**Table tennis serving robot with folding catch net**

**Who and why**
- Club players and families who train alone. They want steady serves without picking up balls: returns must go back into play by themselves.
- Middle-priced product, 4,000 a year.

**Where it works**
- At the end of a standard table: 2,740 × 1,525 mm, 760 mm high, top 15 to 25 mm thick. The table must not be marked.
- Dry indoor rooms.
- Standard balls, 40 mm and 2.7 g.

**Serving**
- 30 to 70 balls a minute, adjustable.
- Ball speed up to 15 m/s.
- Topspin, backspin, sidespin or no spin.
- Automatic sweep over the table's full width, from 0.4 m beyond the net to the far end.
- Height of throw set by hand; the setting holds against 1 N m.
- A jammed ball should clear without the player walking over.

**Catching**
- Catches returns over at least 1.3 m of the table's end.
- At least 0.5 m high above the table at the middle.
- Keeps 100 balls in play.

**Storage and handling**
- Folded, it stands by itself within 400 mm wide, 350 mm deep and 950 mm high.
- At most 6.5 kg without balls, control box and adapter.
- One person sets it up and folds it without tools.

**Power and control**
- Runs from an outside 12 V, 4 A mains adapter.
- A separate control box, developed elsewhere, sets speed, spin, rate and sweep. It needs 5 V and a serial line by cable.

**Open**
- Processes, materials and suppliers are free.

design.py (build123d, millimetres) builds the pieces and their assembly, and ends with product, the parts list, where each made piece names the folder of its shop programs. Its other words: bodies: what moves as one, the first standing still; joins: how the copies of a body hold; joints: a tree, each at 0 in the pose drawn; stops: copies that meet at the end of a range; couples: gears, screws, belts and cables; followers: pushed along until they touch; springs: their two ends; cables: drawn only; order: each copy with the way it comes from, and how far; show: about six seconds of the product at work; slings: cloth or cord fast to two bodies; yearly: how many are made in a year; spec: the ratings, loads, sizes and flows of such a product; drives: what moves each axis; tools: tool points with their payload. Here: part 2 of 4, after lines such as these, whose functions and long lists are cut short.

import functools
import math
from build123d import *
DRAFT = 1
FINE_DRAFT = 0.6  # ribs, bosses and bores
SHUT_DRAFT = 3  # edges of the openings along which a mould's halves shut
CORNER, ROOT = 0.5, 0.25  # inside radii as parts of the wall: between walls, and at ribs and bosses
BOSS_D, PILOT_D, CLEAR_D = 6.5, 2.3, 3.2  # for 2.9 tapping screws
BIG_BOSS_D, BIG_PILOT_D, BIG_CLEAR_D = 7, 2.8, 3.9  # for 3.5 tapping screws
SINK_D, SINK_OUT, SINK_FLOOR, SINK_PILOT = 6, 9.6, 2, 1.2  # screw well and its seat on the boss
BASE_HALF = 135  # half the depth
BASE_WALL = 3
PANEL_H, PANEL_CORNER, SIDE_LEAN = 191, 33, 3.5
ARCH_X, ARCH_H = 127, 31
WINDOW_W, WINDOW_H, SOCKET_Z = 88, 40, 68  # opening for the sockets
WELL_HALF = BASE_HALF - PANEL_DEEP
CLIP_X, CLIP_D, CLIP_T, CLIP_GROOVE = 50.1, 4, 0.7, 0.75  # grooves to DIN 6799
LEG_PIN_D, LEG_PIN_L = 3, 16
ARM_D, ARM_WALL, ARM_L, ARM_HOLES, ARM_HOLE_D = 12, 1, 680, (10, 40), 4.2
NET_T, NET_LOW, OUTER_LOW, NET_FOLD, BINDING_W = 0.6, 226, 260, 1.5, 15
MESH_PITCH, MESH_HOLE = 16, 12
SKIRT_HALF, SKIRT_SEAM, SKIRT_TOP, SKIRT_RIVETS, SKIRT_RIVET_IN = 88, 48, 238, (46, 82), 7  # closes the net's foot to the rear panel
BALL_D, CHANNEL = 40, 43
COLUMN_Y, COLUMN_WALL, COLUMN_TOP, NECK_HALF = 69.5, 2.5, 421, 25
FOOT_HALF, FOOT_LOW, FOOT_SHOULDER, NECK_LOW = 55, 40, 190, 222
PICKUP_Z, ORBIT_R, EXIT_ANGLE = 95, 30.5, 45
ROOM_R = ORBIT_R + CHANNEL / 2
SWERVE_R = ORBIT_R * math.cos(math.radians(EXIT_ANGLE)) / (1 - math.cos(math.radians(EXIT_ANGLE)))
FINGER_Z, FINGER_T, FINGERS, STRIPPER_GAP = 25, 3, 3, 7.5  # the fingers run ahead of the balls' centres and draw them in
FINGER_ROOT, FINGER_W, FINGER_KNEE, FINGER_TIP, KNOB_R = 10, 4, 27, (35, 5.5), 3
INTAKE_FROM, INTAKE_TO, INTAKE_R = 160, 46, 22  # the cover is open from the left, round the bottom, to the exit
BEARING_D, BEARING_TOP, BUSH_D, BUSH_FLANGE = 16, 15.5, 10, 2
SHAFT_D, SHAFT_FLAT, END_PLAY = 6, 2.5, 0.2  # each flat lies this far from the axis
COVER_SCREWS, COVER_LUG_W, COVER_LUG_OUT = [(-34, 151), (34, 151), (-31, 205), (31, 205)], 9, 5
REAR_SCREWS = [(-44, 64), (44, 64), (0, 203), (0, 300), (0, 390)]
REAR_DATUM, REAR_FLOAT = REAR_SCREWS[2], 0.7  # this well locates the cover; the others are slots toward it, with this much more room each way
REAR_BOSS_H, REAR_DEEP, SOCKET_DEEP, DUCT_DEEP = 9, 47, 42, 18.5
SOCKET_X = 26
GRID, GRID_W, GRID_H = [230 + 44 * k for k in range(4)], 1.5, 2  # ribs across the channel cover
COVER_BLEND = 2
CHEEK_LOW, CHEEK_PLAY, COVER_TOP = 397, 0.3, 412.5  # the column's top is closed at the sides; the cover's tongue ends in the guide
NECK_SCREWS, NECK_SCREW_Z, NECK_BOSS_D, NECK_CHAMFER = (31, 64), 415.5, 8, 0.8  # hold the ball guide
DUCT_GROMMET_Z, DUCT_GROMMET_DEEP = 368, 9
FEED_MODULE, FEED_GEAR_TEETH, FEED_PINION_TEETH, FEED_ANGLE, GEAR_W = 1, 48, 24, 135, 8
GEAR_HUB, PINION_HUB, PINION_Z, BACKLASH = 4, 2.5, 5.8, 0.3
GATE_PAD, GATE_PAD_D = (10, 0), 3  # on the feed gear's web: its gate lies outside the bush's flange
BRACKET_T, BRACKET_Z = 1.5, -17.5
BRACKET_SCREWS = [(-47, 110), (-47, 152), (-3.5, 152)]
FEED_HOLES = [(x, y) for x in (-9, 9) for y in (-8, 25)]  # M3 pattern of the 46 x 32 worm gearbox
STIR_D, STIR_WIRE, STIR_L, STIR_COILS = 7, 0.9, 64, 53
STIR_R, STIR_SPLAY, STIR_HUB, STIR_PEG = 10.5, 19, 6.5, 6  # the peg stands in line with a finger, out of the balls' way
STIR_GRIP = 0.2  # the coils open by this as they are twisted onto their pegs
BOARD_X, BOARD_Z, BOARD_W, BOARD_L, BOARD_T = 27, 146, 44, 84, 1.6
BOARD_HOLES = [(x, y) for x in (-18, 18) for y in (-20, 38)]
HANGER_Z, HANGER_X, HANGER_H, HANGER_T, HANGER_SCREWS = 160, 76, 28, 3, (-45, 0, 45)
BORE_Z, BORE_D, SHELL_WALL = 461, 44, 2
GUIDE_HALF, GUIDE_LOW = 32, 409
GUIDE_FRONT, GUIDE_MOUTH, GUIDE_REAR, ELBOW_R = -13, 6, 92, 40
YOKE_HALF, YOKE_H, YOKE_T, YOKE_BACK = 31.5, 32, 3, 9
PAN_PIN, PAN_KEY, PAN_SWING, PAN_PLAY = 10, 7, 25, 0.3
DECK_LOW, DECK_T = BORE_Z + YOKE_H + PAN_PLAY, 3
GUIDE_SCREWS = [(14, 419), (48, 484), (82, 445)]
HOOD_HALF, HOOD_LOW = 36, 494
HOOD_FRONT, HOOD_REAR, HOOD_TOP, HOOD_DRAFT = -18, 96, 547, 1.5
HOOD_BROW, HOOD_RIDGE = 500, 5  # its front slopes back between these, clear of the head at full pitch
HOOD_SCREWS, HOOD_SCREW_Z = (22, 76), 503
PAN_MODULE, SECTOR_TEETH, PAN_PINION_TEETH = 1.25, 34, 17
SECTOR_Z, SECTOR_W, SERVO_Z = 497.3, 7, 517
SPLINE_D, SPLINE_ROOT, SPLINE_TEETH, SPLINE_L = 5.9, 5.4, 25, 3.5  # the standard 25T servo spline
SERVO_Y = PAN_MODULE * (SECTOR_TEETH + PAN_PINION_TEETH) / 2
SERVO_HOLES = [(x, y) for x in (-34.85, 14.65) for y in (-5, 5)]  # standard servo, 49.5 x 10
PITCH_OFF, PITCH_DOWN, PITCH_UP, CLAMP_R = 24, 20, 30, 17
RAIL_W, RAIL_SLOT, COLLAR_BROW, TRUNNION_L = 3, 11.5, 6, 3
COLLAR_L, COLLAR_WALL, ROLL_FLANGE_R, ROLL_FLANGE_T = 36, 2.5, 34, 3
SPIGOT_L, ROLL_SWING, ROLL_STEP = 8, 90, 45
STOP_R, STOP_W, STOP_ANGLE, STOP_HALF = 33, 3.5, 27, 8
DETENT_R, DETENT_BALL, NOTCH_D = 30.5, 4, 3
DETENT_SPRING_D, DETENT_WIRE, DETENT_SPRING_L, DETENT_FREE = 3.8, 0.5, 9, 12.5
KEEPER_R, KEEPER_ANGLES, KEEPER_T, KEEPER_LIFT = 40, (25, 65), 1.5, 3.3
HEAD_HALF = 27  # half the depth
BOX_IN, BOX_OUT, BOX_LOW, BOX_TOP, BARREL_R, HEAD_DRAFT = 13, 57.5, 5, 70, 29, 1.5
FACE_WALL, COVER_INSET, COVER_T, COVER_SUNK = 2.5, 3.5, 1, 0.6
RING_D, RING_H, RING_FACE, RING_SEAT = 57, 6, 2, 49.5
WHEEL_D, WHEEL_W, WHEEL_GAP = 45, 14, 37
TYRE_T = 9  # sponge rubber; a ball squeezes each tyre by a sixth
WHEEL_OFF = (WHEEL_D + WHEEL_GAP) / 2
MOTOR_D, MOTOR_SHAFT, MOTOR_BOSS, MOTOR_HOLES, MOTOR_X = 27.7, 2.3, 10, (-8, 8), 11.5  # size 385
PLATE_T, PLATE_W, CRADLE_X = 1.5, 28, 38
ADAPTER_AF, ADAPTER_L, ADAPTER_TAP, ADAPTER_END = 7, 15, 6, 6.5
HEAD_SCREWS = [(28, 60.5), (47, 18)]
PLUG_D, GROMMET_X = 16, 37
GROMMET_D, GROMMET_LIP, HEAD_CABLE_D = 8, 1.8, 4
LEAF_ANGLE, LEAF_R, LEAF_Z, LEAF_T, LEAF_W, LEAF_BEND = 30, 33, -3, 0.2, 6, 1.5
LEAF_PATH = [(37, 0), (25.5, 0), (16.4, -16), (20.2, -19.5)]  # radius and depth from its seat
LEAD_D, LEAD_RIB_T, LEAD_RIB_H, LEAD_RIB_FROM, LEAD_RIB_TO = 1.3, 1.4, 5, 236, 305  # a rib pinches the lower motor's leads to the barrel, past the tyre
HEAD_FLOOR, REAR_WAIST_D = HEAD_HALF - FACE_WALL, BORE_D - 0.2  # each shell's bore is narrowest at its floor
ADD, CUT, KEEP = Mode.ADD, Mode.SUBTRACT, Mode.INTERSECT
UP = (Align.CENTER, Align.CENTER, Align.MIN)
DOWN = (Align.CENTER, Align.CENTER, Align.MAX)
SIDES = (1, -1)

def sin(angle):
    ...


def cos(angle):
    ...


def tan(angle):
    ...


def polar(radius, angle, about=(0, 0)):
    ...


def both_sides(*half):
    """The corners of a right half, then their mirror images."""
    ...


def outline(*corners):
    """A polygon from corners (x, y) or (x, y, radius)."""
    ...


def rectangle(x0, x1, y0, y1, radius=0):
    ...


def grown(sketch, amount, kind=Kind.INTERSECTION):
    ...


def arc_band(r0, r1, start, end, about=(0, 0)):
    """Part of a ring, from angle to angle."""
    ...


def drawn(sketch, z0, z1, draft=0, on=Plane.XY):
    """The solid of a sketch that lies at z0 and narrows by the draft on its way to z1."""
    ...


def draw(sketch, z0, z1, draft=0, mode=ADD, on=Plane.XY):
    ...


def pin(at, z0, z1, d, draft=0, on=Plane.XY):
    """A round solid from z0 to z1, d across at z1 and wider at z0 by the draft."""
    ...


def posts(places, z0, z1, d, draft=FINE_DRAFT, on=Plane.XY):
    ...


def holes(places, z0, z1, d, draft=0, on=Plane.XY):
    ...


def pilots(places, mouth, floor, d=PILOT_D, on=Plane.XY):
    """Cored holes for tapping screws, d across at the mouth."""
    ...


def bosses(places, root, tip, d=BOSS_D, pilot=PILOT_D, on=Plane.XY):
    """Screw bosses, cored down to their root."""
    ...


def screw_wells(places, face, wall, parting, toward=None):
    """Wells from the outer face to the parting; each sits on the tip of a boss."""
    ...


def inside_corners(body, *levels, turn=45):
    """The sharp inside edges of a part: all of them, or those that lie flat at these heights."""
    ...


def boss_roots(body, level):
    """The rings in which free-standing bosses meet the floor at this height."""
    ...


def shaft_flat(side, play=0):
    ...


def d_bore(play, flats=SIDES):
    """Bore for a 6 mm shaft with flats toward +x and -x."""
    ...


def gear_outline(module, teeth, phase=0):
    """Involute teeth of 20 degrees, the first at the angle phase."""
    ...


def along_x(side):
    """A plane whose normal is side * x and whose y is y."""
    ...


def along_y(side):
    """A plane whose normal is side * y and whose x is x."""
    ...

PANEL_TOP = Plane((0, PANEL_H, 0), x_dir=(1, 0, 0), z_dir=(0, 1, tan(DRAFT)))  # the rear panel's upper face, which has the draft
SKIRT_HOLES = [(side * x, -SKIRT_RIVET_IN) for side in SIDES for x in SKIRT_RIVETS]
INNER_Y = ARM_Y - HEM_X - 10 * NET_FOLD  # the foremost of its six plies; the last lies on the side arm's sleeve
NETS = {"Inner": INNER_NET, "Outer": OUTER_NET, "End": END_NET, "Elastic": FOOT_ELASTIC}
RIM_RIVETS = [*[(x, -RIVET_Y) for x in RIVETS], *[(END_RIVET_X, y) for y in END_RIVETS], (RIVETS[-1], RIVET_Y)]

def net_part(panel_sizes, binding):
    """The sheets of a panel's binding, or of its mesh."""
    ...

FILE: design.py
def trimmed(polygon, corners, margin):
    """What lies of a polygon that far within a sheet."""
    for a, b in zip(corners, corners[1:] + corners[:1]):
        (ax, ay, _), (u, v, _) = a, (b - a).normalized()
        depths, kept = [u * (y - ay) - v * (x - ax) - margin for x, y in polygon], []
        for p, q, near, far in zip(polygon, polygon[1:] + polygon[:1], depths, depths[1:] + depths[:1]):
            kept += [p] if near > 0 else []
            kept += [tuple(i + (j - i) * near / (near - far) for i, j in zip(p, q))] if near * far < 0 else []
        polygon = [p for p, q in zip(kept, kept[1:] + kept[:1]) if math.dist(p, q) > 1 or len(kept) == 1]
    return polygon


def mesh_openings(corners):
    """The diamonds of the mesh in one sheet, clear of its folds."""
    step, reach = MESH_PITCH / math.sqrt(2), MESH_HOLE / math.sqrt(2)
    xs, ys = ([round(f(getattr(c, axis) for c in corners) / step) for f in (min, max)] for axis in "XY")
    spots = [(i * step, j * step) for i in range(*xs) for j in range(*ys) if (i + j) % 2]
    return [trimmed([(x + reach, y), (x, y + reach), (x - reach, y), (x, y - reach)], corners, 1) for x, y in spots if trimmed([(x, y)], corners, 2.5)]


def rivet_spots(frame, corners):
    """Where the rivets of the right trough pass through a sheet."""
    spots = [frame.to_local_coords((TROUGH * Pos(x, y, -NET_T / 2)).position) for x, y in RIM_RIVETS]
    return [at for at in spots if abs(at.Z) < 0.01 and trimmed([(at.X, at.Y)], corners, CLEAR_D / 2)]


@functools.cache
def net_cloth(name, binding):
    solids = []
    for k, (frame, corners, fold) in enumerate(net_part(NETS[name], binding)):
        openings = [Wire.make_circle(CLEAR_D / 2, Plane(at)) for at in rivet_spots(frame, corners)]
        if k and not binding and not openings:
            openings = [Wire.make_polygon(diamond) for diamond in mesh_openings(corners) if len(diamond) > 2]
        sheet = Face(Wire.make_polygon(corners), openings)
        solids.append(Solid.extrude(sheet, (0, 0, NET_T)).moved(frame.location * Pos(0, 0, -NET_T / 2)))
        if fold:
            (angle, radius), foot, head, half = fold, corners[1], corners[2], Vector(0, 0, NET_T / 2)
            edge = Face(Wire.make_polygon([foot - half, head - half, head + half, foot + half]))
            roll = Axis(foot - Vector(0, 0, math.copysign(radius, angle)), (head - foot) * math.copysign(1, angle))
            solids.append(Solid.revolve(edge, abs(angle), roll).moved(frame.location))
    with BuildPart() as net:
        add(solids[0].fuse(*solids[1:], glue=True, tol=1e-4), clean=False)
    return net.part


def make_net_mesh(name, side):
    mesh = net_cloth(name, False)
    return mesh if side > 0 else mesh.mirror(Plane.YZ)


def make_net_binding(name, side):
    binding = net_cloth(name, True)
    return binding if side > 0 else binding.mirror(Plane.YZ)


SKIRT_Y, SKIRT_TAIL, SKIRT_KNEE = INNER_Y - NET_T, BASE_HALF - 2, PANEL_H + 5


def skirt_z(y):
    """The middle of the cloth that lies on the rear panel."""
    return PANEL_H + NET_T / 2 - (y - WELL_HALF) * tan(DRAFT)


def make_net_skirt():
    with BuildPart() as skirt:
        with BuildSketch(Plane.YZ):
            with BuildLine():
                FilletPolyline((SKIRT_TAIL, skirt_z(SKIRT_TAIL)), (SKIRT_Y, skirt_z(SKIRT_Y)), (SKIRT_Y, SKIRT_TOP), radius=NET_FOLD)
            trace(line_width=NET_T)
        extrude(amount=SKIRT_HALF + 1, both=True)
        draw(outline(*both_sides((SKIRT_HALF, 0), (SKIRT_HALF, SKIRT_KNEE), (SKIRT_SEAM, SKIRT_TOP))), 0, -BASE_HALF, mode=KEEP, on=along_y(-1))
        holes(SKIRT_HOLES, -1, 1, CLEAR_D, on=Plane(REAR * PANEL_TOP.location))
    return skirt.part


# ---------------------------------------------------------------- column and ball feed

PICKUP = (0, PICKUP_Z)
SWERVE = polar(ORBIT_R + SWERVE_R, EXIT_ANGLE, PICKUP)  # centre of the bend that leads from the wheel into the channel
FEED_AT = polar(FEED_MODULE * (FEED_GEAR_TEETH + FEED_PINION_TEETH) / 2, FEED_ANGLE, PICKUP)
BOARD_SCREWS = [(BOARD_X + x, BOARD_Z + y) for x, y in BOARD_HOLES]
BALL_PLANE, COVER_FACE = CHANNEL / 2, CHANNEL + COLUMN_WALL
GEAR_Z = -COLUMN_WALL - BUSH_FLANGE - END_PLAY  # the gear's front
STAR_Z, STIR_Z = BEARING_TOP + BUSH_FLANGE + END_PLAY, FINGER_Z + FINGER_T / 2
GEAR_BACK = GEAR_Z - GEAR_W - GEAR_HUB
SHAFT_ENDS = (GEAR_BACK, STIR_Z + STIR_HUB)  # flush with the hubs: the screws tighten their washers on the steel, and the end play stays
SHAFT_TAP, SHAFT_DRILL, SHAFT_CHAMFER, SHAFT_PLAY = 7, 9, 0.4, 0.04


def ball_way(grow=0, top=COLUMN_TOP):
    """The room of the pickup wheel and the channel above it."""
    half, room = CHANNEL / 2 + grow, ROOM_R + grow
    apart, outer = ORBIT_R + SWERVE_R, SWERVE_R + half
    meet = 180 + EXIT_ANGLE - math.degrees(math.acos((apart**2 + outer**2 - room**2) / (2 * apart * outer)))
    with BuildSketch() as way:
        with BuildLine():
            right = CenterArc(SWERVE, SWERVE_R - half, 180, EXIT_ANGLE)
            left = CenterArc(SWERVE, outer, 180, meet - 180)
            ThreePointArc(right @ 1, polar(room, 270, PICKUP), left @ 1)
            Polyline(right @ 0, (half, top), (-half, top), left @ 0)
        make_face()
    return way.sketch


def stripper():
    """The channel's left wall, carried on to the hub: it peels the balls off the wheel."""
    radius = SWERVE_R + CHANNEL / 2 + 0.3
    return arc_band(radius, radius + 2.1, 198, 180 + EXIT_ANGLE, SWERVE)


def column_outline(top=COLUMN_TOP):
    return outline(*both_sides((FOOT_HALF, FOOT_LOW, 8), (FOOT_HALF, FOOT_SHOULDER, 10), (NECK_HALF, NECK_LOW, 10), (NECK_HALF, top)))


NECK_BOSSES = [(y, NECK_SCREW_Z) for y in NECK_SCREWS]


def neck_bosses(side):
    """Where the ball guide's screws enter, seen from that side of the column."""
    return [(side * (y - COLUMN_Y), z) for y, z in NECK_BOSSES]


def make_column():
    back = -COLUMN_WALL
    with BuildPart() as column:
        draw(grown(column_outline(), COLUMN_WALL), back, 0)
        draw(grown(ball_way(2 * COLUMN_WALL + 0.3, COLUMN_TOP + COLUMN_WALL), -COLUMN_WALL, Kind.ARC), 0, BALL_PLANE, FINE_DRAFT)
        fillet(inside_corners(column, 0), ROOT * COLUMN_WALL)
        draw(column_outline(), back, BALL_PLANE, mode=KEEP)
        draw(ball_way(0.25, COLUMN_TOP + 5), BALL_PLANE, 0, FINE_DRAFT, CUT)
        fillet(inside_corners(column, 0), CORNER * COLUMN_WALL)
        for side in SIDES:  # cheeks and their bosses
            cheek = rectangle(side * (BALL_PLANE + 0.3), side * (BALL_PLANE + COLUMN_WALL), CHEEK_LOW - 1, COLUMN_TOP - 0.3)
            add(drawn(cheek, BALL_PLANE, CHANNEL - 0.3, FINE_DRAFT) & cheek_room())
            for at in neck_bosses(side):
                boss = pin(at, BALL_PLANE + 1, GUIDE_HALF - SHELL_WALL, NECK_BOSS_D, FINE_DRAFT)
                add(boss.chamfer(NECK_CHAMFER, None, boss.edges().sort_by(Axis.Z)[-1:]).moved(along_x(side).location))
            pilots(neck_bosses(side), GUIDE_HALF - SHELL_WALL, BALL_PLANE, on=along_x(side))
        # Inside the foot
        draw(stripper(), 0, FINGER_Z - STRIPPER_GAP / 2, FINE_DRAFT)
        posts([PICKUP], 0, BEARING_TOP, BEARING_D + 2.6)
        fillet(inside_corners(column, 0), ROOT * COLUMN_WALL)
        holes([PICKUP], FINGER_Z, BEARING_TOP, BEARING_D - 1, FINE_DRAFT)
        holes([PICKUP], back, BEARING_TOP, BUSH_D - 0.1)
        draw(rectangle(-20, 20, ARCH_H + BASE_WALL, FOOT_LOW + 1), back, 0)  # locating tab
        bosses([FEED_AT], back, GEAR_Z, 10, 7)  # keeps the pinion on its shaft
        posts(COVER_SCREWS, back, BALL_PLANE, BOSS_D)
        pilots(COVER_SCREWS, BALL_PLANE, BALL_PLANE - 9)
        holes(COVER_SCREWS, back, BALL_PLANE - 11, 3.2, FINE_DRAFT)
        bosses(REAR_SCREWS, back, back - REAR_BOSS_H)
        bosses(BRACKET_SCREWS + BOARD_SCREWS, back, BRACKET_Z)
        fillet(boss_roots(column, back), ROOT * COLUMN_WALL)
    return column.part


def cover_room(grow=0):
    return drawn(ball_way(0.25 + grow, COLUMN_TOP + 5), BALL_PLANE, CHANNEL + grow, FINE_DRAFT)


def cheek_room(play=0):
    """Where the column's cheeks take the place of the cover's sides."""
    return drawn(rectangle(-GUIDE_HALF, GUIDE_HALF, CHEEK_LOW - play, COLUMN_TOP + 30), BALL_PLANE, CHANNEL, SHUT_DRAFT)


def intake():
    """The opening through which the balls roll into the wheel, and in which the stirring spring turns."""
    with BuildSketch() as opening:
        with Locations(PICKUP):
            Circle(INTAKE_R)
        add(arc_band(5, ROOM_R + 8, INTAKE_FROM, 360 + INTAKE_TO, PICKUP))
    return drawn(opening.sketch, COVER_FACE + 1, BALL_PLANE - 1, SHUT_DRAFT)


def make_channel_cover():  # comes off by itself: four screws, then down, forward and to the left
    with BuildPart() as cover:
        draw(ball_way(COLUMN_WALL + 0.25, COVER_TOP), BALL_PLANE, COVER_FACE, FINE_DRAFT)
        fillet(cover.faces().sort_by(Axis.Z)[-1].edges(), COVER_BLEND)
        for x, z in COVER_SCREWS:  # lugs
            way = math.copysign(1, x)
            draw(rectangle(x - 18 * way, x + COVER_LUG_OUT * way, z - COVER_LUG_W / 2, z + COVER_LUG_W / 2, 2.5), BALL_PLANE, BALL_PLANE + COLUMN_WALL)
        add(cover_room(), mode=CUT)
        fillet(inside_corners(cover, CHANNEL), CORNER * COLUMN_WALL)
        add(cheek_room(CHEEK_PLAY), mode=CUT)
        draw(stripper(), CHANNEL, FINGER_Z + STRIPPER_GAP / 2, FINE_DRAFT)
        add(intake(), mode=CUT)
        draw(rectangle(-GRID_W / 2, GRID_W / 2, GRID[0] - 30, GUIDE_LOW - 3), COVER_FACE, COVER_FACE + GRID_H, DRAFT)
        for z in GRID:
            draw(rectangle(-CHANNEL / 2, CHANNEL / 2, z - GRID_W / 2, z + GRID_W / 2), COVER_FACE, COVER_FACE + GRID_H, DRAFT)
        holes(COVER_SCREWS, BALL_PLANE, CHANNEL, CLEAR_D)
    return cover.part


def rear_body(inset=0):
    """The rear cover's outer form, or the room inside it: shallow at the sockets and along the cable duct."""
    depths = [(SOCKET_DEEP, 0), (SOCKET_DEEP, PICKUP_Z - 3), (REAR_DEEP, PICKUP_Z + 4), (REAR_DEEP, FOOT_SHOULDER + 20), (DUCT_DEEP, NECK_LOW + 2), (DUCT_DEEP, COLUMN_TOP + 20)]
    profile = outline((-10, 0), *depths, (-10, COLUMN_TOP + 20))
    with BuildPart() as body:
        draw(grown(column_outline(), -inset), -COLUMN_WALL, -REAR_DEEP - 1, DRAFT)
        draw(grown(grown(profile, -2 * inset, Kind.ARC), inset, Kind.ARC), -FOOT_HALF - 1, FOOT_HALF + 1, mode=KEEP, on=along_x(1))
        split(bisect_by=Plane((0, GUIDE_LOW - 0.3, -COLUMN_WALL), z_dir=(0, 1, -tan(SHUT_DRAFT))), keep=Keep.BOTTOM)  # the duct's open end
    return body.part


def grommet_notch(radius, start, end):
    """Open toward the column, so that the head's cable is laid in with its grommet and plug on."""
    half = radius / cos(SHUT_DRAFT) + DUCT_GROMMET_DEEP * tan(SHUT_DRAFT)
    mouth = [(0, DUCT_GROMMET_Z + side * half) for side in SIDES]
    with BuildSketch() as notch:
        with BuildLine():
            seat = CenterArc((DUCT_GROMMET_DEEP, DUCT_GROMMET_Z), radius, SHUT_DRAFT - 90, 180 - 2 * SHUT_DRAFT)
            Polyline(seat @ 1, *mouth, seat @ 0)
        make_face()
    return drawn(notch.sketch, start, end, on=along_x(1))


DUCT_SIDE = NECK_HALF - (DUCT_GROMMET_DEEP - COLUMN_WALL) * tan(DRAFT)


def grommet_seat():
    """The notch, and the hollow behind it that thins the wall to the grommet's groove."""
    return [grommet_notch(GROMMET_D / 2, NECK_HALF - 4, NECK_HALF + 1), grommet_notch(GROMMET_D / 2 + 2.3, NECK_HALF - 4, DUCT_SIDE - SHELL_WALL)]


def make_rear_cover():  # goes on last, below the ball guide
    with BuildPart() as cover:
        add(rear_body())
        add(rear_body(COLUMN_WALL), mode=CUT)
        fillet(inside_corners(cover), CORNER * COLUMN_WALL)
        for x, z in REAR_SCREWS:
            deep = SOCKET_DEEP if z < PICKUP_Z else REAR_DEEP if z < NECK_LOW else DUCT_DEEP
            screw_wells([(x, z)], -deep, COLUMN_WALL, -COLUMN_WALL - REAR_BOSS_H + SINK_PILOT, REAR_DATUM)
        holes([(side * SOCKET_X, SOCKET_Z) for side in SIDES], -SOCKET_DEEP, COLUMN_WALL - SOCKET_DEEP, 12.2)  # M12 panel sockets
        draw(rectangle(-9.6, 9.6, SOCKET_Z - 6.5, SOCKET_Z + 6.5), -SOCKET_DEEP, COLUMN_WALL - SOCKET_DEEP, mode=CUT)  # 19.2 x 13 rocker switch
        holes([(x, HANGER_Z) for x in HANGER_SCREWS], -REAR_DEEP, COLUMN_WALL - REAR_DEEP, 3.4)
        add(grommet_seat(), mode=CUT)
    return cover.part


def hanger_outline():
    slot = [(HANGER_X - 3, -HANGER_H / 2, 1.5), (HANGER_X - 3, 2.5, 2.9), (HANGER_X + 3, 2.5, 2.9), (HANGER_X + 3, -HANGER_H / 2, 1.5)]
    return outline(*both_sides(*slot, (HANGER_X + 11, -HANGER_H / 2, 3), (HANGER_X + 11, HANGER_H / 2, 5)))


def make_hanger_bar():
    with BuildPart() as bar:
        draw(hanger_outline(), 0, HANGER_T)
        holes([(x, 0) for x in HANGER_SCREWS], 0, HANGER_T, 3)  # M3
    return bar.part


def finger():
    """Slim, so that a pocket takes a ball for most of its way past the intake; the knob pushes it up the channel."""
    knee = (FINGER_KNEE, 0)
    with BuildSketch() as arm:
        add(outline((0, -FINGER_ROOT / 2), (FINGER_KNEE, -FINGER_W / 2), (FINGER_KNEE, FINGER_W / 2), (0, FINGER_ROOT / 2)))
        SlotArc(Edge.make_line(knee, FINGER_TIP), FINGER_W + 0.2)
        with Locations(FINGER_TIP):
            Circle(KNOB_R)
    return arm.sketch


def make_pickup_wheel():
    with BuildPart() as wheel:
        with BuildSketch(Plane.XY.offset(FINGER_Z - FINGER_T / 2)):
            Circle(8)
            with PolarLocations(0, FINGERS):
                add(finger())
        extrude(amount=FINGER_T)
        posts([(0, 0)], FINGER_Z, STAR_Z, 12)
        draw(d_bore(0.02 + (STIR_Z - STAR_Z) * tan(FINE_DRAFT)), STAR_Z, STIR_Z, FINE_DRAFT, CUT)
    return wheel.part


PEG = Plane((STIR_R, 0, STIR_HUB / 2), x_dir=(cos(STIR_SPLAY), 0, -sin(STIR_SPLAY)), z_dir=(sin(STIR_SPLAY), 0, cos(STIR_SPLAY)))


def make_stirrer():
    seat = [PEG.from_local_coords((side * STIR_D / 2, 0)) for side in SIDES]
    with BuildPart() as stirrer:
        posts([(0, 0)], 0, STIR_PEG, STIR_D - 2 * STIR_WIRE + STIR_GRIP, 0, PEG)
        chamfer(stirrer.edges().sort_by(Axis.Z)[-1], 0.6)
        posts([(0, 0)], 0, STIR_HUB, 11, 0)
        arm = outline((0, 0), (seat[0].X, 0), *[(corner.X, corner.Z) for corner in seat], (0, seat[1].Z))
        draw(arm, -FINGER_W / 2, FINGER_W / 2, on=along_y(-1))
        draw(d_bore(0.03), 0, STIR_HUB, mode=CUT)
    return stirrer.part


def coil(outer, wire, length):
    with BuildPart() as spring:
        Cylinder(outer / 2, length, align=UP)
        Cylinder(outer / 2 - wire, length, align=UP, mode=CUT)
    return spring.part


def make_stirring_spring():
    return coil(STIR_D, STIR_WIRE, STIR_L)


def make_pickup_shaft():
    low, high = SHAFT_ENDS
    with BuildPart() as shaft:
        posts([(0, 0)], low, high, SHAFT_D - SHAFT_PLAY, 0)
        chamfer(shaft.edges().filter_by(GeomType.CIRCLE), SHAFT_CHAMFER)
        for side in SIDES:
            draw(shaft_flat(side), low, GEAR_Z, mode=CUT)
            draw(shaft_flat(side), STAR_Z, high, mode=CUT)
        for end, inward in ((low, 1), (high, -1)):
            holes([(0, 0)], end, end + inward * SHAFT_TAP, 3)  # M3
            holes([(0, 0)], end, end + inward * SHAFT_DRILL, 2.5)
    return shaft.part


def spur_gear(teeth, phase, hub, play, flats):
    """A moulded gear with a web in its middle; its hub stands out at the back, and is cored from both ends."""
    rim, waist = FEED_MODULE * (teeth / 2 - 1.25) - 2.2, (GEAR_W - hub) / 2
    with BuildPart() as gear:
        draw(gear_outline(FEED_MODULE, teeth, phase), 0, GEAR_W)
        for face, floor in ((0, GEAR_W / 2 - 1.25), (GEAR_W, GEAR_W / 2 + 1.25)):
            holes([(0, 0)], face, floor, 2 * rim, DRAFT)
            posts([(0, 0)], floor, face or -hub, 11.5, DRAFT)
        for end in (-hub, GEAR_W):
            draw(d_bore(play + abs(end - waist) * tan(FINE_DRAFT), flats), end, waist, FINE_DRAFT, CUT)
    return gear.part


def make_feed_gear():
    with BuildPart() as gear:
        add(spur_gear(FEED_GEAR_TEETH, 0, GEAR_HUB, 0.01, SIDES))
        posts([GATE_PAD], GEAR_W / 2, GEAR_W, GATE_PAD_D)
    return gear.part


def make_feed_pinion():  # pressed on the motor's shaft
    return spur_gear(FEED_PINION_TEETH, 180 / FEED_PINION_TEETH, PINION_HUB, -0.05, [1])


FEED_SCREWS = [(FEED_AT[0] + x, FEED_AT[1] + y) for x, y in FEED_HOLES]
BRACKET_HOLES = [(FEED_AT, 11), *[(at, 3.4) for at in FEED_SCREWS], *[(at, CLEAR_D) for at in BRACKET_SCREWS]]


def bracket_outline():
    return outline((-51.5, 105, 3), (-9, 105, 3), (1, 146, 3), (1, 157, 3), (-51.5, 157, 3))


def make_motor_bracket():
    with BuildPart() as bracket:
        draw(bracket_outline(), 0, BRACKET_T)
        for at, d in BRACKET_HOLES:
            holes([at], 0, BRACKET_T, d)
    return bracket.part


def make_drive_board():
    with BuildPart() as board:
        with BuildSketch():
            Rectangle(BOARD_W, BOARD_L)
        extrude(amount=BOARD_T)
        holes(BOARD_HOLES, 0, BOARD_T, CLEAR_D)
    return board.part


# ---------------------------------------------------------------- ball guide and pan drive

ELBOW = (COLUMN_Y - BALL_PLANE - ELBOW_R, BORE_Z - ELBOW_R)
JAW_TOP, DECK_TOP = BORE_Z - YOKE_H, DECK_LOW + DECK_T
DECK_HOLE = (70, 12)


def guide_outline():
    return outline((GUIDE_FRONT, GUIDE_LOW, 6), (GUIDE_REAR, GUIDE_LOW, 3), (GUIDE_REAR, DECK_TOP), (GUIDE_MOUTH, DECK_TOP), (GUIDE_MOUTH, JAW_TOP), (GUIDE_FRONT, JAW_TOP, 3))


def guide_tab():
    """The strip that the top cover is screwed to."""
    return outline((HOOD_SCREWS[0] - 8, DECK_TOP - 1), (HOOD_SCREWS[1] + 8, DECK_TOP - 1), (HOOD_SCREWS[1] + 8, HOOD_SCREW_Z + 5, 4), (HOOD_SCREWS[0] - 8, HOOD_SCREW_Z + 5, 4))

def guide_openings():
    """Notches in the parting: for the column, the balls, the two pan pins and the servo's lead."""
    lean = NECK_HALF * tan(SHUT_DRAFT)
    neck = rectangle(COLUMN_Y - COVER_FACE - lean, COLUMN_Y + DUCT_DEEP + lean, GUIDE_LOW - 2, GUIDE_LOW + SHELL_WALL + 0.5 + lean)
    mouth = rectangle(GUIDE_MOUTH - 2, GUIDE_MOUTH + SHELL_WALL + 0.5 + lean, BORE_Z - CHANNEL / 2 - 0.2, BORE_Z + CHANNEL / 2 + 0.2)
    upright = along_y(1)
    return [drawn(neck, 0, NECK_HALF, SHUT_DRAFT), drawn(mouth, 0, BORE_D / 2, SHUT_DRAFT),
            pin((0, 0), JAW_TOP + 1, JAW_TOP - 4, PAN_PIN + 0.25, on=upright), pin((0, 0), DECK_LOW - 1, DECK_TOP + 1, PAN_PIN + 0.25, on=upright),
            pin((DECK_HOLE[0], 0), DECK_LOW - 1, DECK_TOP + 1, DECK_HOLE[1], on=upright)]


def guide_half():
    """x is the depth, y the height, z runs outward from the parting. Inside."""
    side = GUIDE_HALF - SHELL_WALL
    with BuildPart() as half:
        draw(guide_outline(), 0, GUIDE_HALF, FINE_DRAFT)
        draw(grown(grown(guide_outline(), -2 * SHELL_WALL), SHELL_WALL, Kind.ARC), 0, side, FINE_DRAFT, CUT)
        with BuildPart(mode=Mode.PRIVATE) as jaw:  # bearing of the upper pan pin
            draw(rectangle(GUIDE_FRONT, GUIDE_MOUTH + 1, DECK_LOW, DECK_TOP), 0, GUIDE_HALF - 10, FINE_DRAFT)
            draw(outline((GUIDE_FRONT, 1), (GUIDE_FRONT + 1, -10, 6), (GUIDE_MOUTH + 1, -22), (GUIDE_MOUTH + 1, 1)), DECK_LOW - 1, DECK_TOP + 1, mode=KEEP, on=along_y(1))
        add(jaw.part)
        with BuildSketch(mode=Mode.PRIVATE) as elbow:
            for radius in (ELBOW_R - CHANNEL / 2 - 2.2, ELBOW_R + CHANNEL / 2):  # its floor and roof
                add(arc_band(radius, radius + 2.2, 0, 90 + math.degrees(1 / radius), ELBOW))
            add(rectangle(COLUMN_Y - CHANNEL - 2.2, COLUMN_Y - CHANNEL, COVER_TOP + 0.5, ELBOW[1]))  # the channel's front, above its cover
        for wall in elbow.sketch.faces():
            draw(wall, side, 0, FINE_DRAFT)
        draw(arc_band(ELBOW_R - 1, ELBOW_R + 1, 1, 91, ELBOW), side, BORE_D / 2, FINE_DRAFT)  # side rail
        draw(guide_tab(), side, GUIDE_HALF)
        draw(rectangle(HOOD_SCREWS[0] - 10.5, HOOD_SCREWS[1] + 10.5, DECK_TOP - 1.5, DECK_TOP + 0.4), side + 0.5, 0, FINE_DRAFT)
        fillet([edge for edge in inside_corners(half, side) if abs(edge.center().Y - COVER_TOP - 0.5) > 0.01], CORNER * SHELL_WALL)
        holes(NECK_BOSSES, GUIDE_HALF, side, CLEAR_D)
        seats = [(y, HOOD_SCREW_Z) for y in HOOD_SCREWS]
        pad = HOOD_HALF - SHELL_WALL - (HOOD_SCREW_Z + BOSS_D / 2 - HOOD_LOW) * tan(HOOD_DRAFT)
        posts(seats, side, side - 5, BOSS_D)
        posts(seats, side, pad, BOSS_D, 0)
        pilots(seats, pad, side - 5)
        add(guide_openings(), mode=CUT)
    return half.part


def make_guide_right():
    with BuildPart() as half:
        add(guide_half())
        screw_wells(GUIDE_SCREWS, GUIDE_HALF, SHELL_WALL, 0)
        fillet(boss_roots(half, GUIDE_HALF - SHELL_WALL), ROOT * SHELL_WALL)
    return half.part


def make_guide_left():
    with BuildPart() as half:
        add(guide_half().mirror(Plane.XY))
        posts(GUIDE_SCREWS, SHELL_WALL - GUIDE_HALF, SINK_PILOT, BOSS_D)
        fillet(boss_roots(half, SHELL_WALL - GUIDE_HALF), ROOT * SHELL_WALL)
        pilots(GUIDE_SCREWS, SINK_PILOT, -9)
        holes(GUIDE_SCREWS, -GUIDE_HALF, -11, 3.2, FINE_DRAFT)
    return half.part


def hood_body(inset=0):
    with BuildPart() as body:
        draw(rectangle(inset - HOOD_HALF, HOOD_HALF - inset, HOOD_FRONT + inset, HOOD_REAR - inset, 7 - inset), HOOD_LOW, HOOD_TOP - inset, HOOD_DRAFT)
        split(bisect_by=Plane((0, HOOD_FRONT, HOOD_BROW), z_dir=(0, HOOD_TOP - HOOD_BROW, HOOD_FRONT - HOOD_RIDGE)).offset(inset), keep=Keep.TOP)
        fillet(body.edges().group_by(Axis.Z)[-1], 4.5 - inset)
    return body.part


SERVO_SCREWS = [(y, SERVO_Y - x) for x, y in SERVO_HOLES]


def make_top_cover():
    with BuildPart() as cover:
        add(hood_body())
        for side in SIDES:
            posts([(-side * HOOD_SCREW_Z, y) for y in HOOD_SCREWS], HOOD_HALF - 1, HOOD_HALF, 8, 0, along_x(side))
            holes([(-side * HOOD_SCREW_Z, y) for y in HOOD_SCREWS], HOOD_HALF, GUIDE_HALF, CLEAR_D, on=along_x(side))
        add(hood_body(SHELL_WALL), mode=CUT)
        fillet([edge for edge in inside_corners(cover) if edge.center().Y < HOOD_RIDGE], CORNER * SHELL_WALL)
        bosses(SERVO_SCREWS, HOOD_TOP - SHELL_WALL, SERVO_Z, BIG_BOSS_D, BIG_PILOT_D)
        fillet(boss_roots(cover, HOOD_TOP - SHELL_WALL), ROOT * SHELL_WALL)
    return cover.part


def pan_key(play):
    with BuildSketch() as key:
        Circle(PAN_PIN / 2 - 0.5 + play)
        Rectangle(PAN_PIN + 1, PAN_KEY + 2 * play, mode=KEEP)
    return key.sketch


SECTOR_SEAT = DECK_TOP + PAN_PLAY


def make_pan_sector():
    half = 4.5 * 360 / SECTOR_TEETH
    with BuildPart() as sector:
        with BuildSketch():
            add(gear_outline(PAN_MODULE, SECTOR_TEETH, 90))
            add(arc_band(1, SERVO_Y, 90 - half, 90 + half), mode=KEEP)
            Circle(7.5)
        extrude(amount=SECTOR_W)
        draw(arc_band(8, 17.2, 55, 125), SECTOR_W, 3, DRAFT, CUT)
        posts([(0, 0)], 0, SECTOR_SEAT - SECTOR_Z, 14)
        draw(pan_key(0.03), SECTOR_SEAT - SECTOR_Z, SECTOR_W, mode=CUT)
    return sector.part


SPLINE_Z = SERVO_Z - 15.4 - SECTOR_Z  # the end of the servo's spline, in the pinion
PINION_SEAT, PINION_POCKET_D = SPLINE_Z - 2, 12  # the pocket for its screw's head


def spline(play=0):
    """The servo's spline, with a tooth toward +x and none toward -x."""
    return outline(*[polar((SPLINE_ROOT if k % 2 else SPLINE_D) / 2 + play, 180 * k / SPLINE_TEETH) for k in range(2 * SPLINE_TEETH)])


def make_pan_pinion():
    top = SPLINE_Z + SPLINE_L
    with BuildPart() as pinion:
        draw(gear_outline(PAN_MODULE, PAN_PINION_TEETH, 270 + 180 / PAN_PINION_TEETH), 0, top)
        draw(spline(0.02), top, SPLINE_Z, mode=CUT)
        holes([(0, 0)], top, top - 0.4, SPLINE_ROOT + 0.1, 45)
        holes([(0, 0)], 0, PINION_SEAT, PINION_POCKET_D, DRAFT)
        holes([(0, 0)], 0, SPLINE_Z, CLEAR_D)
        with BuildSketch(Plane.XY.offset(top)):
            Circle(6.8)
            Circle(5.2, mode=CUT)
        extrude(amount=-3, mode=CUT)
    return pinion.part


def cheek_x(ahead):
    """The inner face of the pan bracket's cheek, that far ahead of the pan axis."""
    return YOKE_HALF - YOKE_T + (ahead - YOKE_BACK) * tan(FINE_DRAFT)


def yoke_plan():
    """The pan bracket seen from above; y runs backward from the pan axis."""
    half = both_sides((YOKE_HALF - YOKE_T - 1, -YOKE_BACK), (YOKE_HALF + 10, -YOKE_BACK), (YOKE_HALF + 10, -PITCH_OFF - 40))
    return outline((0, 6.5, 5.6), *half)


def clamp_slot():
    """The arc of the pitch clamp in the right cheek; its ends are the stops."""
    spare = math.degrees(0.2 / CLAMP_R)
    with BuildSketch() as slot:
        with BuildLine(mode=Mode.PRIVATE) as path:
            CenterArc((-PITCH_OFF, 0), CLAMP_R, 180 - PITCH_UP + spare, PITCH_UP + PITCH_DOWN - 2 * spare)
        SlotArc(path.wire(), 4.4)
    return slot.sketch


def make_pan_bracket():
    """Origin where the pan axis meets the bore, y up, z along the bore.."""
    top, rear = YOKE_H, -6
    with BuildPart() as yoke:
        for side in SIDES:
            nose = [(PITCH_OFF + 22, 19, 6), (PITCH_OFF + 26, 0, 30), (PITCH_OFF + 23, -16, 6)] if side > 0 else [(PITCH_OFF + 12, 0, 14)]
            profile = [(rear, top), (PITCH_OFF - 5, top, 4), *nose, (PITCH_OFF - 5, -top, 4), (rear, -top)]
            draw(outline(*[(-side * z, *rest) for z, *rest in profile]), YOKE_HALF - YOKE_T - 1, YOKE_HALF, on=along_x(side))
        draw(rectangle(YOKE_T - YOKE_HALF, YOKE_HALF - YOKE_T, -top, top), rear, PITCH_OFF - 7)
        front = PITCH_OFF + 30
        draw(rectangle(-cheek_x(front), cheek_x(front), YOKE_T - top - 0.6, top - YOKE_T + 0.6), front, rear - 1, FINE_DRAFT, CUT)
        for side, end in zip(SIDES, (PITCH_OFF - COLLAR_BROW / 2, PITCH_OFF)):  # four rails carry the ball across both joints
            draw(rectangle(-RAIL_W / 2, RAIL_W / 2, side * BORE_D / 2, side * (top - 1)), rear, end, FINE_DRAFT)
            draw(rectangle(side * (BORE_D / 2 - 0.2), side * (YOKE_HALF - 1), -RAIL_W / 2, RAIL_W / 2), rear, PITCH_OFF - 7, FINE_DRAFT)
        draw(yoke_plan(), -top - 1, top + 1, mode=KEEP, on=along_y(1))
        up, down, seat = along_y(1), along_y(-1), SECTOR_SEAT - BORE_Z
        posts([(0, 0)], top, seat, PAN_PIN, 0, up)
        key_top = SECTOR_Z + SECTOR_W - 0.2 - BORE_Z
        draw(pan_key(0), seat, key_top, on=up)
        pilots([(0, 0)], key_top, top - 1, on=up)
        posts([(0, 0)], top, top + 5, PAN_PIN, 0, down)
        chamfer(yoke.edges().sort_by(Axis.Y)[0], 0.5)
        holes([(0, 0)], top + 5, top - 1, 5, on=down)
        holes([(-PITCH_OFF, 0)], -YOKE_HALF, YOKE_HALF, 6.2, on=along_x(1))
        draw(clamp_slot(), YOKE_HALF, YOKE_HALF - YOKE_T - 1, mode=CUT, on=along_x(1))
    return yoke.part


# ---------------------------------------------------------------- head

COLLAR_FACE = COLLAR_L - 0.1
TRUNNION_X, CLAMP_X = cheek_x(PITCH_OFF - 4.5) - 0.15, cheek_x(PITCH_OFF + CLAMP_R - 5)
TUBE_D = BORE_D + 2 * SHELL_WALL
DETENT_ANGLE = STOP_ANGLE + 180
DETENT_Z = COLLAR_FACE - COLLAR_L - HEAD_HALF + math.sqrt(DETENT_BALL**2 - NOTCH_D**2) / 2  # the ball's centre, in the head
KEEPER_SCREWS = [polar(KEEPER_R, angle) for angle in KEEPER_ANGLES]


def opposite(places):
    return [*places, *[(-x, -y) for x, y in places]]


def collar_relief():
    """What is cut from the collar's rear end so that it can pitch, and the slots for the upper and lower rail."""
    end = outline((0, -40), (0, -14), (7, 0, 8), (-COLLAR_BROW, 18), (-COLLAR_BROW, 40), (10, 40), (10, -40))
    slots = [rectangle(-RAIL_W / 2 - 1, RAIL_W / 2 + 1, side * (BORE_D / 2 - 2), side * BORE_D) for side in SIDES]
    return [drawn(end, -40, 40, on=along_x(1)), *[drawn(slot, -1, RAIL_SLOT, SHUT_DRAFT) for slot in slots]]


def make_roll_collar():
    """Origin on the pitch axis, y up, z along the bore.."""
    back, step = COLLAR_FACE - ROLL_FLANGE_T, COLLAR_FACE - SPIGOT_L - 0.2
    with BuildPart() as collar:
        posts([(0, 0)], back, -6, BORE_D + 2 * COLLAR_WALL - 0.6)
        add(collar_relief(), mode=CUT)
        posts([(0, 0)], back, step - COLLAR_WALL, TUBE_D + 2 * COLLAR_WALL)
        with BuildSketch(Plane.XY.offset(back)):
            Circle(ROLL_FLANGE_R)
            add(arc_band(STOP_R - STOP_W / 2 - 0.3, ROLL_FLANGE_R + 2, STOP_ANGLE - ROLL_SWING - STOP_HALF, STOP_ANGLE + ROLL_SWING + STOP_HALF), mode=CUT)
        extrude(amount=ROLL_FLANGE_T)
        for side in SIDES:
            posts([(0, 0)], BORE_D / 2 - 2, TRUNNION_X, 8.5, on=along_x(side))
        posts([(-CLAMP_R, 0)], BORE_D / 2 - 2, CLAMP_X, 10, on=along_x(1))
        holes([(0, 0)], COLLAR_FACE, -8, BORE_D - 0.8, FINE_DRAFT)
        holes([(0, 0)], COLLAR_FACE, step, TUBE_D + 0.25, FINE_DRAFT)
        holes([(0, 0)], -TRUNNION_X, TRUNNION_X, PILOT_D, on=along_x(1))
        holes([(-CLAMP_R, 0)], CLAMP_X, CLAMP_X - 5.5, 5, on=along_x(1))
        holes([polar(DETENT_R, DETENT_ANGLE + k) for k in range(-ROLL_SWING, ROLL_SWING + 1, ROLL_STEP)], COLLAR_FACE, COLLAR_FACE - 1.5, NOTCH_D)
    return collar.part


def keeper_outline():
    with BuildSketch() as keeper:
        add(arc_band(TUBE_D / 2 + COLLAR_WALL + 0.8, KEEPER_R + 5, KEEPER_ANGLES[0] - 8, KEEPER_ANGLES[1] + 8))
        fillet(keeper.vertices(), 2)
    return keeper.sketch


def make_roll_keeper():
    with BuildPart() as keeper:
        draw(keeper_outline(), 0, KEEPER_T)
        holes(KEEPER_SCREWS, 0, KEEPER_T, CLEAR_D)
    return keeper.part


def head_box(inset=0):
    """The upper right box, which holds a wheel and its motor."""
    left, right, low, top = inset - BOX_IN, BOX_OUT - inset, BOX_LOW + inset, BOX_TOP - inset
    return outline((left, low), (right, low, 14 - inset), (right, top, 7 - inset), (left, top, 6 - inset))


def head_body(inset=0):
    """Half the head's outer form, or the room inside it."""
    with BuildSketch() as edge:
        Circle(BARREL_R - inset)
        with PolarLocations(0, 2):
            add(head_box(inset))
    return drawn(edge.sketch, 0, HEAD_HALF - inset * FACE_WALL / SHELL_WALL, HEAD_DRAFT)


def head_openings():
    """Half holes in the parting, for the two wheel plugs and the cable's grommet."""
    plugs = [pin((0, side * WHEEL_OFF), BOX_IN + 1, BOX_IN - 3, PLUG_D, on=along_x(-side)) for side in SIDES]
    return [*plugs, pin((GROMMET_X, 0), BOX_LOW - 1, BOX_LOW + 3, GROMMET_D, on=along_y(1))]


def tyre_slots():
    """Where the tyres reach through the barrel to the ball."""
    return [drawn(rectangle(-WHEEL_W / 2 - 1.2, WHEEL_W / 2 + 1.2, side * 15, side * (TUBE_D / 2 + 1)), 0, 17, DRAFT) for side in SIDES]


def leaf_slot():
    return drawn(rectangle(15, TUBE_D / 2 + 1.5, -LEAF_W / 2 - 0.7, LEAF_W / 2 + 0.7).rotate(Axis.Z, LEAF_ANGLE), 0, FACE_WALL - HEAD_HALF, FINE_DRAFT)


def head_shell():
    """What the two shells share, from the parting at z = 0 to the face. Inside."""
    floor, slot_x = HEAD_FLOOR, MOTOR_X - PLATE_T / 2
    slot = rectangle(slot_x - 0.85, slot_x + 0.85, WHEEL_OFF - PLATE_W / 2 - 0.15, WHEEL_OFF + PLATE_W / 2 + 0.15)
    with BuildPart() as inside:
        draw(rectangle(slot_x - 2.3, slot_x + 2.3, WHEEL_OFF - PLATE_W / 2 - 1.7, WHEEL_OFF + PLATE_W / 2 + 1.7), floor, floor - 4, FINE_DRAFT)
        draw(rectangle(CRADLE_X - 0.9, CRADLE_X + 0.9, WHEEL_OFF - 12, WHEEL_OFF + 12), floor, 9, FINE_DRAFT)
        holes([(0, WHEEL_OFF)], CRADLE_X - 2, CRADLE_X + 2, MOTOR_D + 0.1, on=along_x(1))
    with BuildPart() as shell:
        add(head_body())
        fillet(shell.faces().sort_by(Axis.Z)[-1].edges(), 1.5)
        add(head_body(SHELL_WALL), mode=CUT)
        posts([(0, 0)], floor, 0, TUBE_D - 0.2)
        fillet(inside_corners(shell, floor), CORNER * SHELL_WALL)
        with PolarLocations(0, 2):
            add(inside.part)
        fillet(inside_corners(shell, floor), ROOT * SHELL_WALL)
        for turn in (0, 180):  # for the motor plates
            draw(slot.rotate(Axis.Z, turn), floor - 4, floor, FINE_DRAFT, CUT)
        add(tyre_slots() + head_openings(), mode=CUT)
    return shell.part


def cover_outline(grow=0):
    with BuildSketch() as cover:
        add(head_box(COVER_INSET - grow))
        Circle(RING_D / 2 + 0.6 - grow, mode=CUT)
        fillet([v for v in cover.vertices() if math.hypot(v.X, v.Y) < RING_D / 2 + 1], 0.8)
    return cover.sketch


LEAD_R = TUBE_D / 2 + 0.15 + LEAD_D / 2  # the middle of the leads' groove
RING_KEY = polar((RING_D + RING_SEAT) / 4, 135)


def make_head_front():
    spigot = HEAD_HALF + RING_H - RING_FACE
    with BuildPart() as shell:
        add(head_shell())
        posts([(0, 0)], HEAD_HALF, spigot, RING_SEAT)
        for end in (0, spigot):
            holes([(0, 0)], end, HEAD_FLOOR, BORE_D, FINE_DRAFT)
        posts([RING_KEY], HEAD_HALF, HEAD_HALF + 1.5, 1.4, 0)  # clocks the ring
        for turn in (0, 180):
            draw(cover_outline(0.2).rotate(Axis.Z, turn), HEAD_HALF - COVER_SUNK, HEAD_HALF, mode=CUT)
        posts(opposite(HEAD_SCREWS), HEAD_HALF - FACE_WALL, -SINK_PILOT, BOSS_D)
        fillet(boss_roots(shell, HEAD_FLOOR), ROOT * SHELL_WALL)
        pilots(opposite(HEAD_SCREWS), -SINK_PILOT, 9)
        holes(opposite(HEAD_SCREWS), HEAD_HALF, 11, 3.2, FINE_DRAFT)
    return shell.part


def make_head_rear():
    back, floor = -HEAD_HALF, -HEAD_FLOOR
    keepers, detent = opposite(KEEPER_SCREWS), [polar(DETENT_R, DETENT_ANGLE)]
    pocket = DETENT_Z + DETENT_BALL / 2 + DETENT_SPRING_L
    with BuildPart() as shell:
        add(head_shell().mirror(Plane.XY))
        # The back and the inside
        posts([(0, 0)], back, back - SPIGOT_L, TUBE_D)
        for end in (0, back - SPIGOT_L):
            holes([(0, 0)], end, floor, REAR_WAIST_D, FINE_DRAFT)
        add(leaf_slot(), mode=CUT)
        draw(arc_band(LEAD_R + LEAD_D / 2, LEAD_R + LEAD_D / 2 + LEAD_RIB_T, LEAD_RIB_FROM, LEAD_RIB_TO), floor, floor + LEAD_RIB_H, FINE_DRAFT)
        screw_wells(opposite(HEAD_SCREWS), back, FACE_WALL, 0)
        bosses([polar(LEAF_R, LEAF_ANGLE)], floor, LEAF_Z, 6)
        posts(keepers, floor, floor + 4, 6)
        posts(keepers, back, back - KEEPER_LIFT, BOSS_D)
        pilots(keepers, back - KEEPER_LIFT, floor + 4)
        draw(arc_band(STOP_R - STOP_W / 2, STOP_R + STOP_W / 2, STOP_ANGLE - STOP_HALF, STOP_ANGLE + STOP_HALF), back, back - ROLL_FLANGE_T + 0.2)  # roll stop
        posts(detent, floor, pocket + 1.6, 7.5)
        holes(detent, back, pocket, DETENT_BALL + 0.2)
        fillet(boss_roots(shell, floor), ROOT * SHELL_WALL)
    return shell.part


def make_head_cover():  # stuck in its recess; the head opens from behind
    with BuildPart() as cover:
        draw(cover_outline(), 0, COVER_T)
    return cover.part


def make_outlet_ring():
    with BuildPart() as ring:
        posts([(0, 0)], 0, RING_H, RING_D - 0.2, DRAFT)
        holes([(0, 0)], RING_H, 0, BORE_D + 0.6, DRAFT)
        fillet(ring.faces().sort_by(Axis.Z)[-1].edges(), 0.8)
        holes([(0, 0)], 0, RING_H - RING_FACE, RING_SEAT + 0.15, FINE_DRAFT)
        holes([RING_KEY], 0, 1.8, 1.6)
        with BuildSketch(Plane.XY.offset(RING_H)):  # a tick for each kind of spin
            with PolarLocations((RING_D + BORE_D) / 4, 360 // ROLL_STEP):
                Rectangle(3.6, 1)
        extrude(amount=-0.4, mode=CUT)
    return ring.part


PLATE_HOLES = [((0, 0), MOTOR_BOSS + 0.1), *[((x, 0), 2.8) for x in MOTOR_HOLES]]


def plate_outline():
    half = HEAD_HALF - FACE_WALL
    return rectangle(-half, half, -PLATE_W / 2, PLATE_W / 2, 1)


def make_motor_plate():
    with BuildPart() as plate:
        draw(plate_outline(), 0, PLATE_T)
        for at, d in PLATE_HOLES:
            holes([at], 0, PLATE_T, d)
    return plate.part


ADAPTER_BORE = MOTOR_SHAFT - 0.02


def make_wheel_adapter():
    with BuildPart() as adapter:
        with BuildSketch():
            RegularPolygon(ADAPTER_AF / 2, 6, major_radius=False)
        extrude(amount=ADAPTER_L)
        holes([(0, 0)], 0, ADAPTER_L, ADAPTER_BORE)
        holes([(0, 0)], ADAPTER_L, ADAPTER_L - ADAPTER_TAP + 1, 3)  # M3
        holes([(0, 0)], ADAPTER_L, ADAPTER_L - ADAPTER_TAP, 2.5)
    return adapter.part


RIM_D = WHEEL_D - 2 * TYRE_T


def make_wheel_hub():
    half = WHEEL_W / 2
    with BuildPart() as hub:
        posts([(0, 0)], -half, half, RIM_D, DRAFT)
        for side in SIDES:
            holes([(0, 0)], side * half, side, RIM_D - 4, DRAFT)
        posts([(0, 0)], 1, ADAPTER_END + 2, 11.4)
        posts([(0, 0)], -1, -4, 11.4)
        fillet(inside_corners(hub), CORNER * SHELL_WALL)
        with BuildSketch(Plane.XY.offset(-4)):
            RegularPolygon(ADAPTER_AF / 2 + 0.13, 6, major_radius=False)
        extrude(amount=ADAPTER_END + 4, taper=FINE_DRAFT, mode=CUT)
        holes([(0, 0)], 0, WHEEL_W, CLEAR_D)
    return hub.part


def make_tyre():
    half = WHEEL_W / 2
    with BuildPart() as tyre:
        Cylinder(WHEEL_D / 2, WHEEL_W)
        fillet(tyre.edges().filter_by(GeomType.CIRCLE), 1)
        holes([(0, 0)], -half, half, RIM_D + 0.06, DRAFT)
    return tyre.part


def make_discharge_spring():  # stands free in the bore; each ball lifts it 1.6 and is flicked to the wheels
    with BuildPart() as leaf:
        with BuildSketch(Plane.XZ):
            with BuildLine():
                FilletPolyline(*[(r, z + LEAF_T / 2) for r, z in LEAF_PATH], radius=LEAF_BEND + LEAF_T / 2)
            trace(line_width=LEAF_T)
        extrude(amount=LEAF_W / 2, both=True)
        holes([(LEAF_R, 0)], -1, 1, CLEAR_D)
    return leaf.part


def make_detent_spring():
    return coil(DETENT_SPRING_D, DETENT_WIRE, DETENT_SPRING_L)


# ---------------------------------------------------------------- standard parts and units

WASHERS = {3: (9, 3.2, 0.8), 4: (9, 4.3, 0.8), 5: (10, 5.3, 1), "small": (7, 3.2, 0.5), "wide": (15, 5.3, 1), "wave": (10, 5.3, 0.5)}  # outside, hole, thickness
THIN_WASHER_T, WASHER_T, THICK_WASHER_T = 0.5, 0.8, 1
RIVET_GRIP = NET_T + BASE_WALL + WASHER_T
GEARBOX_L, GEARBOX_W, GEARBOX_H, GEARBOX_END, GEARBOX_CAN = 46, 32, 25, 14.5, 31
GEARBOX_TAGS = [(GEARBOX_END - GEARBOX_L - GEARBOX_CAN - 8, side * 8, -GEARBOX_H / 2) for side in SIDES]
MOTOR_L = 37.8
TIE_W, TIE_T, TIE_HEAD, TIE_HEAD_L, TIE_HEAD_H = 2.5, 1, 4.7, 5, 3.6
TIE_END = SHELL_WALL + GROMMET_LIP + TIE_HEAD
MOTOR_TAGS = [(side * 9.1, 0, -MOTOR_L - 5) for side in SIDES]
SERVO_EAR, SERVO_LEAD = 2.5, (10.1, 0, -22.7)
DC_TAGS, SWITCH_TABS = [(0, 0, -18.5), (0, -4, -18.5)], [(0, 0, -20), (7, 0, -20)]


def ring(outside, hole, z0, z1):
    with BuildPart() as part:
        posts([(0, 0)], z0, z1, outside, 0)
        holes([(0, 0)], z0, z1, hole)
    return part.part


def make_washer(size):
    outside, hole, thickness = WASHERS[size]
    return ring(outside, hole, 0, thickness)


def make_pan_screw(d, length, head, height, point=0):
    """A pan head with a cross recess; a tapping screw has a point."""
    with BuildPart() as screw:
        Cylinder(head / 2, height, align=UP)
        fillet(screw.edges().sort_by(Axis.Z)[-1], height / 2)
        Cylinder(d / 2, length, align=DOWN)
        chamfer(screw.edges().sort_by(Axis.Z)[0], *((point, 0.4 * d) if point else (0.1 * d,)), reference=screw.faces().filter_by(GeomType.CYLINDER).sort_by(Axis.Z)[0] if point else None)
        with Locations((0, 0, height)), PolarLocations(0, 2, angular_range=180):
            Box(0.55 * head, 0.12 * head, height, mode=CUT)
    return screw.part


def hex_nut(d, flats, height):
    with BuildPart() as nut:
        with BuildSketch():
            RegularPolygon(flats / 2, 6, major_radius=False)
            Circle(d / 2, mode=CUT)
        extrude(amount=height)
    return nut.part


def make_lock_nut(d, flats, thread, height):
    with BuildPart() as nut:
        add(hex_nut(d, flats, thread))
        add(ring(flats - 0.5, d, thread, height))
    return nut.part


def make_wing_nut():
    with BuildPart() as nut:
        Cone(5, 4, 6.5, align=UP)
        draw(outline(*both_sides((4.5, 2.3), (12.5, 9, 2), (11.5, 13, 2), (7.5, 13, 2), (3.5, 6.5))), -1, 1, on=along_y(-1))
        holes([(0, 0)], 0, 13, 5)
    return nut.part


def make_carriage_bolt():
    with BuildPart() as bolt:
        with Locations((0, 0, -5.5)):
            Sphere(8.5)
        split(bisect_by=Plane.XY)
        Box(5, 5, 3.5, align=DOWN)
        posts([(0, 0)], 0, -14, 4.48, 0)
        posts([(0, 0)], -14, -30, 5, 0)
    return bolt.part


def make_thumb_screw():
    with BuildPart() as screw:
        posts([(0, 0)], 6, 9.5, 16, 0)
        chamfer(screw.edges().filter_by(GeomType.CIRCLE), 0.4)
        with Locations((0, 0, 7.75)), PolarLocations(8, 46):
            Box(0.6, 0.6, 3.5, rotation=(0, 0, 45), mode=CUT)
        posts([(0, 0)], 0, 6, 8, 0)
        posts([(0, 0)], 0, -8, 4, 0)
    return screw.part


def make_set_screw():
    with BuildPart() as screw:
        Cylinder(2, 4, align=DOWN)
        chamfer(screw.edges().sort_by(Axis.Z)[0], 0.45)
        with BuildSketch():
            RegularPolygon(1, 6, major_radius=False)
        extrude(amount=-1.5, mode=CUT)
    return screw.part


def make_rivet():
    with BuildPart() as rivet:
        with Locations((0, 0, -1)):
            Sphere(2.8)
        split(bisect_by=Plane.XY)
        mirror(about=Plane.XY.offset(-RIVET_GRIP / 2))
        Cylinder(1.5, RIVET_GRIP, align=DOWN)
    return rivet.part


def make_e_clip():
    with BuildPart() as clip:
        add(ring(9, CLIP_D, 0, CLIP_T))
        draw(outline((0, -1.7), (5, -1.9), (5, 1.9), (0, 1.7)), 0, CLIP_T, mode=CUT)
    return clip.part


def make_spring_pin():
    with BuildPart() as part:
        add(ring(LEG_PIN_D, 0.6 * LEG_PIN_D, -LEG_PIN_L, 0))
        draw(rectangle(0, LEG_PIN_D, -0.15, 0.15), 0, -LEG_PIN_L, mode=CUT)
    return part.part


def make_detent_ball():
    with BuildPart() as ball:
        Sphere(DETENT_BALL / 2)
    return ball.part


def make_bush():
    with BuildPart() as bush:
        add(ring(BUSH_D, SHAFT_D, -4, 0))
        add(ring(14, SHAFT_D, 0, BUSH_FLANGE))
    return bush.part


def make_grommet():
    with BuildPart() as grommet:
        for low in (0, -SHELL_WALL - GROMMET_LIP):
            add(ring(12, 5, low, low + GROMMET_LIP))
        fillet([edge for edge in grommet.edges().filter_by(GeomType.CIRCLE) if edge.radius > 5], 0.7)
        add(ring(GROMMET_D, 5, -SHELL_WALL, 0))
    return grommet.part


def make_cable_tie():  # drawn tight behind a grommet, it takes the pull off the leads
    r = HEAD_CABLE_D / 2
    with BuildPart() as tie:
        with Locations((-r - TIE_T / 2, 0, -r - TIE_HEAD_H / 2)):
            Box(TIE_HEAD_L, TIE_HEAD, TIE_HEAD_H)
            fillet(tie.edges().filter_by(Axis.Z), TIE_HEAD_L / 5)
            fillet(tie.faces().sort_by(Axis.Z)[0].edges(), TIE_T / 3)
            Box(2 * TIE_T, TIE_W + 0.6, TIE_HEAD_H, mode=CUT)
            Box(TIE_T, TIE_W, TIE_HEAD_H)
        with BuildSketch(Plane.XZ):
            for radius, mode in ((r + TIE_T, ADD), (r, CUT)):
                Circle(radius, mode=mode)
                Rectangle(radius, radius, align=Align.MAX, mode=mode)
        extrude(amount=TIE_W / 2, both=True)
    return tie.part


def make_tube_plug():
    with BuildPart() as plug:
        posts([(0, 0)], 0, 3, ARM_D, 0)
        fillet(plug.edges().sort_by(Axis.Z)[-1], 2)
        posts([(0, 0)], 0, -11, ARM_D - 2 * ARM_WALL - 2.4, 0)
        for z in (-3, -6, -9):
            posts([(0, 0)], z, z - 1, ARM_D - 2 * ARM_WALL + 0.06, 0)
        holes([(0, 0)], 0, -11, 5)
    return plug.part


def make_hole_plug():
    shank, barb = PLUG_D / 2 - 0.05, PLUG_D / 2 + 0.36
    with BuildPart() as plug:
        with BuildSketch(Plane.XZ):
            add(outline((0, 0), (shank - 1.1, 0), (shank - 1.1, -9), (shank - 0.5, -9), (barb, -2.7), (shank, -2.2), (shank, 0), (10, 0), (10, 1.5, 0.8), (0, 1.5)))
        revolve()
        with Locations((0, 0, -0.8)), PolarLocations(shank, 6):
            Box(4, 1.8, 9, align=DOWN, mode=CUT)
    return plug.part
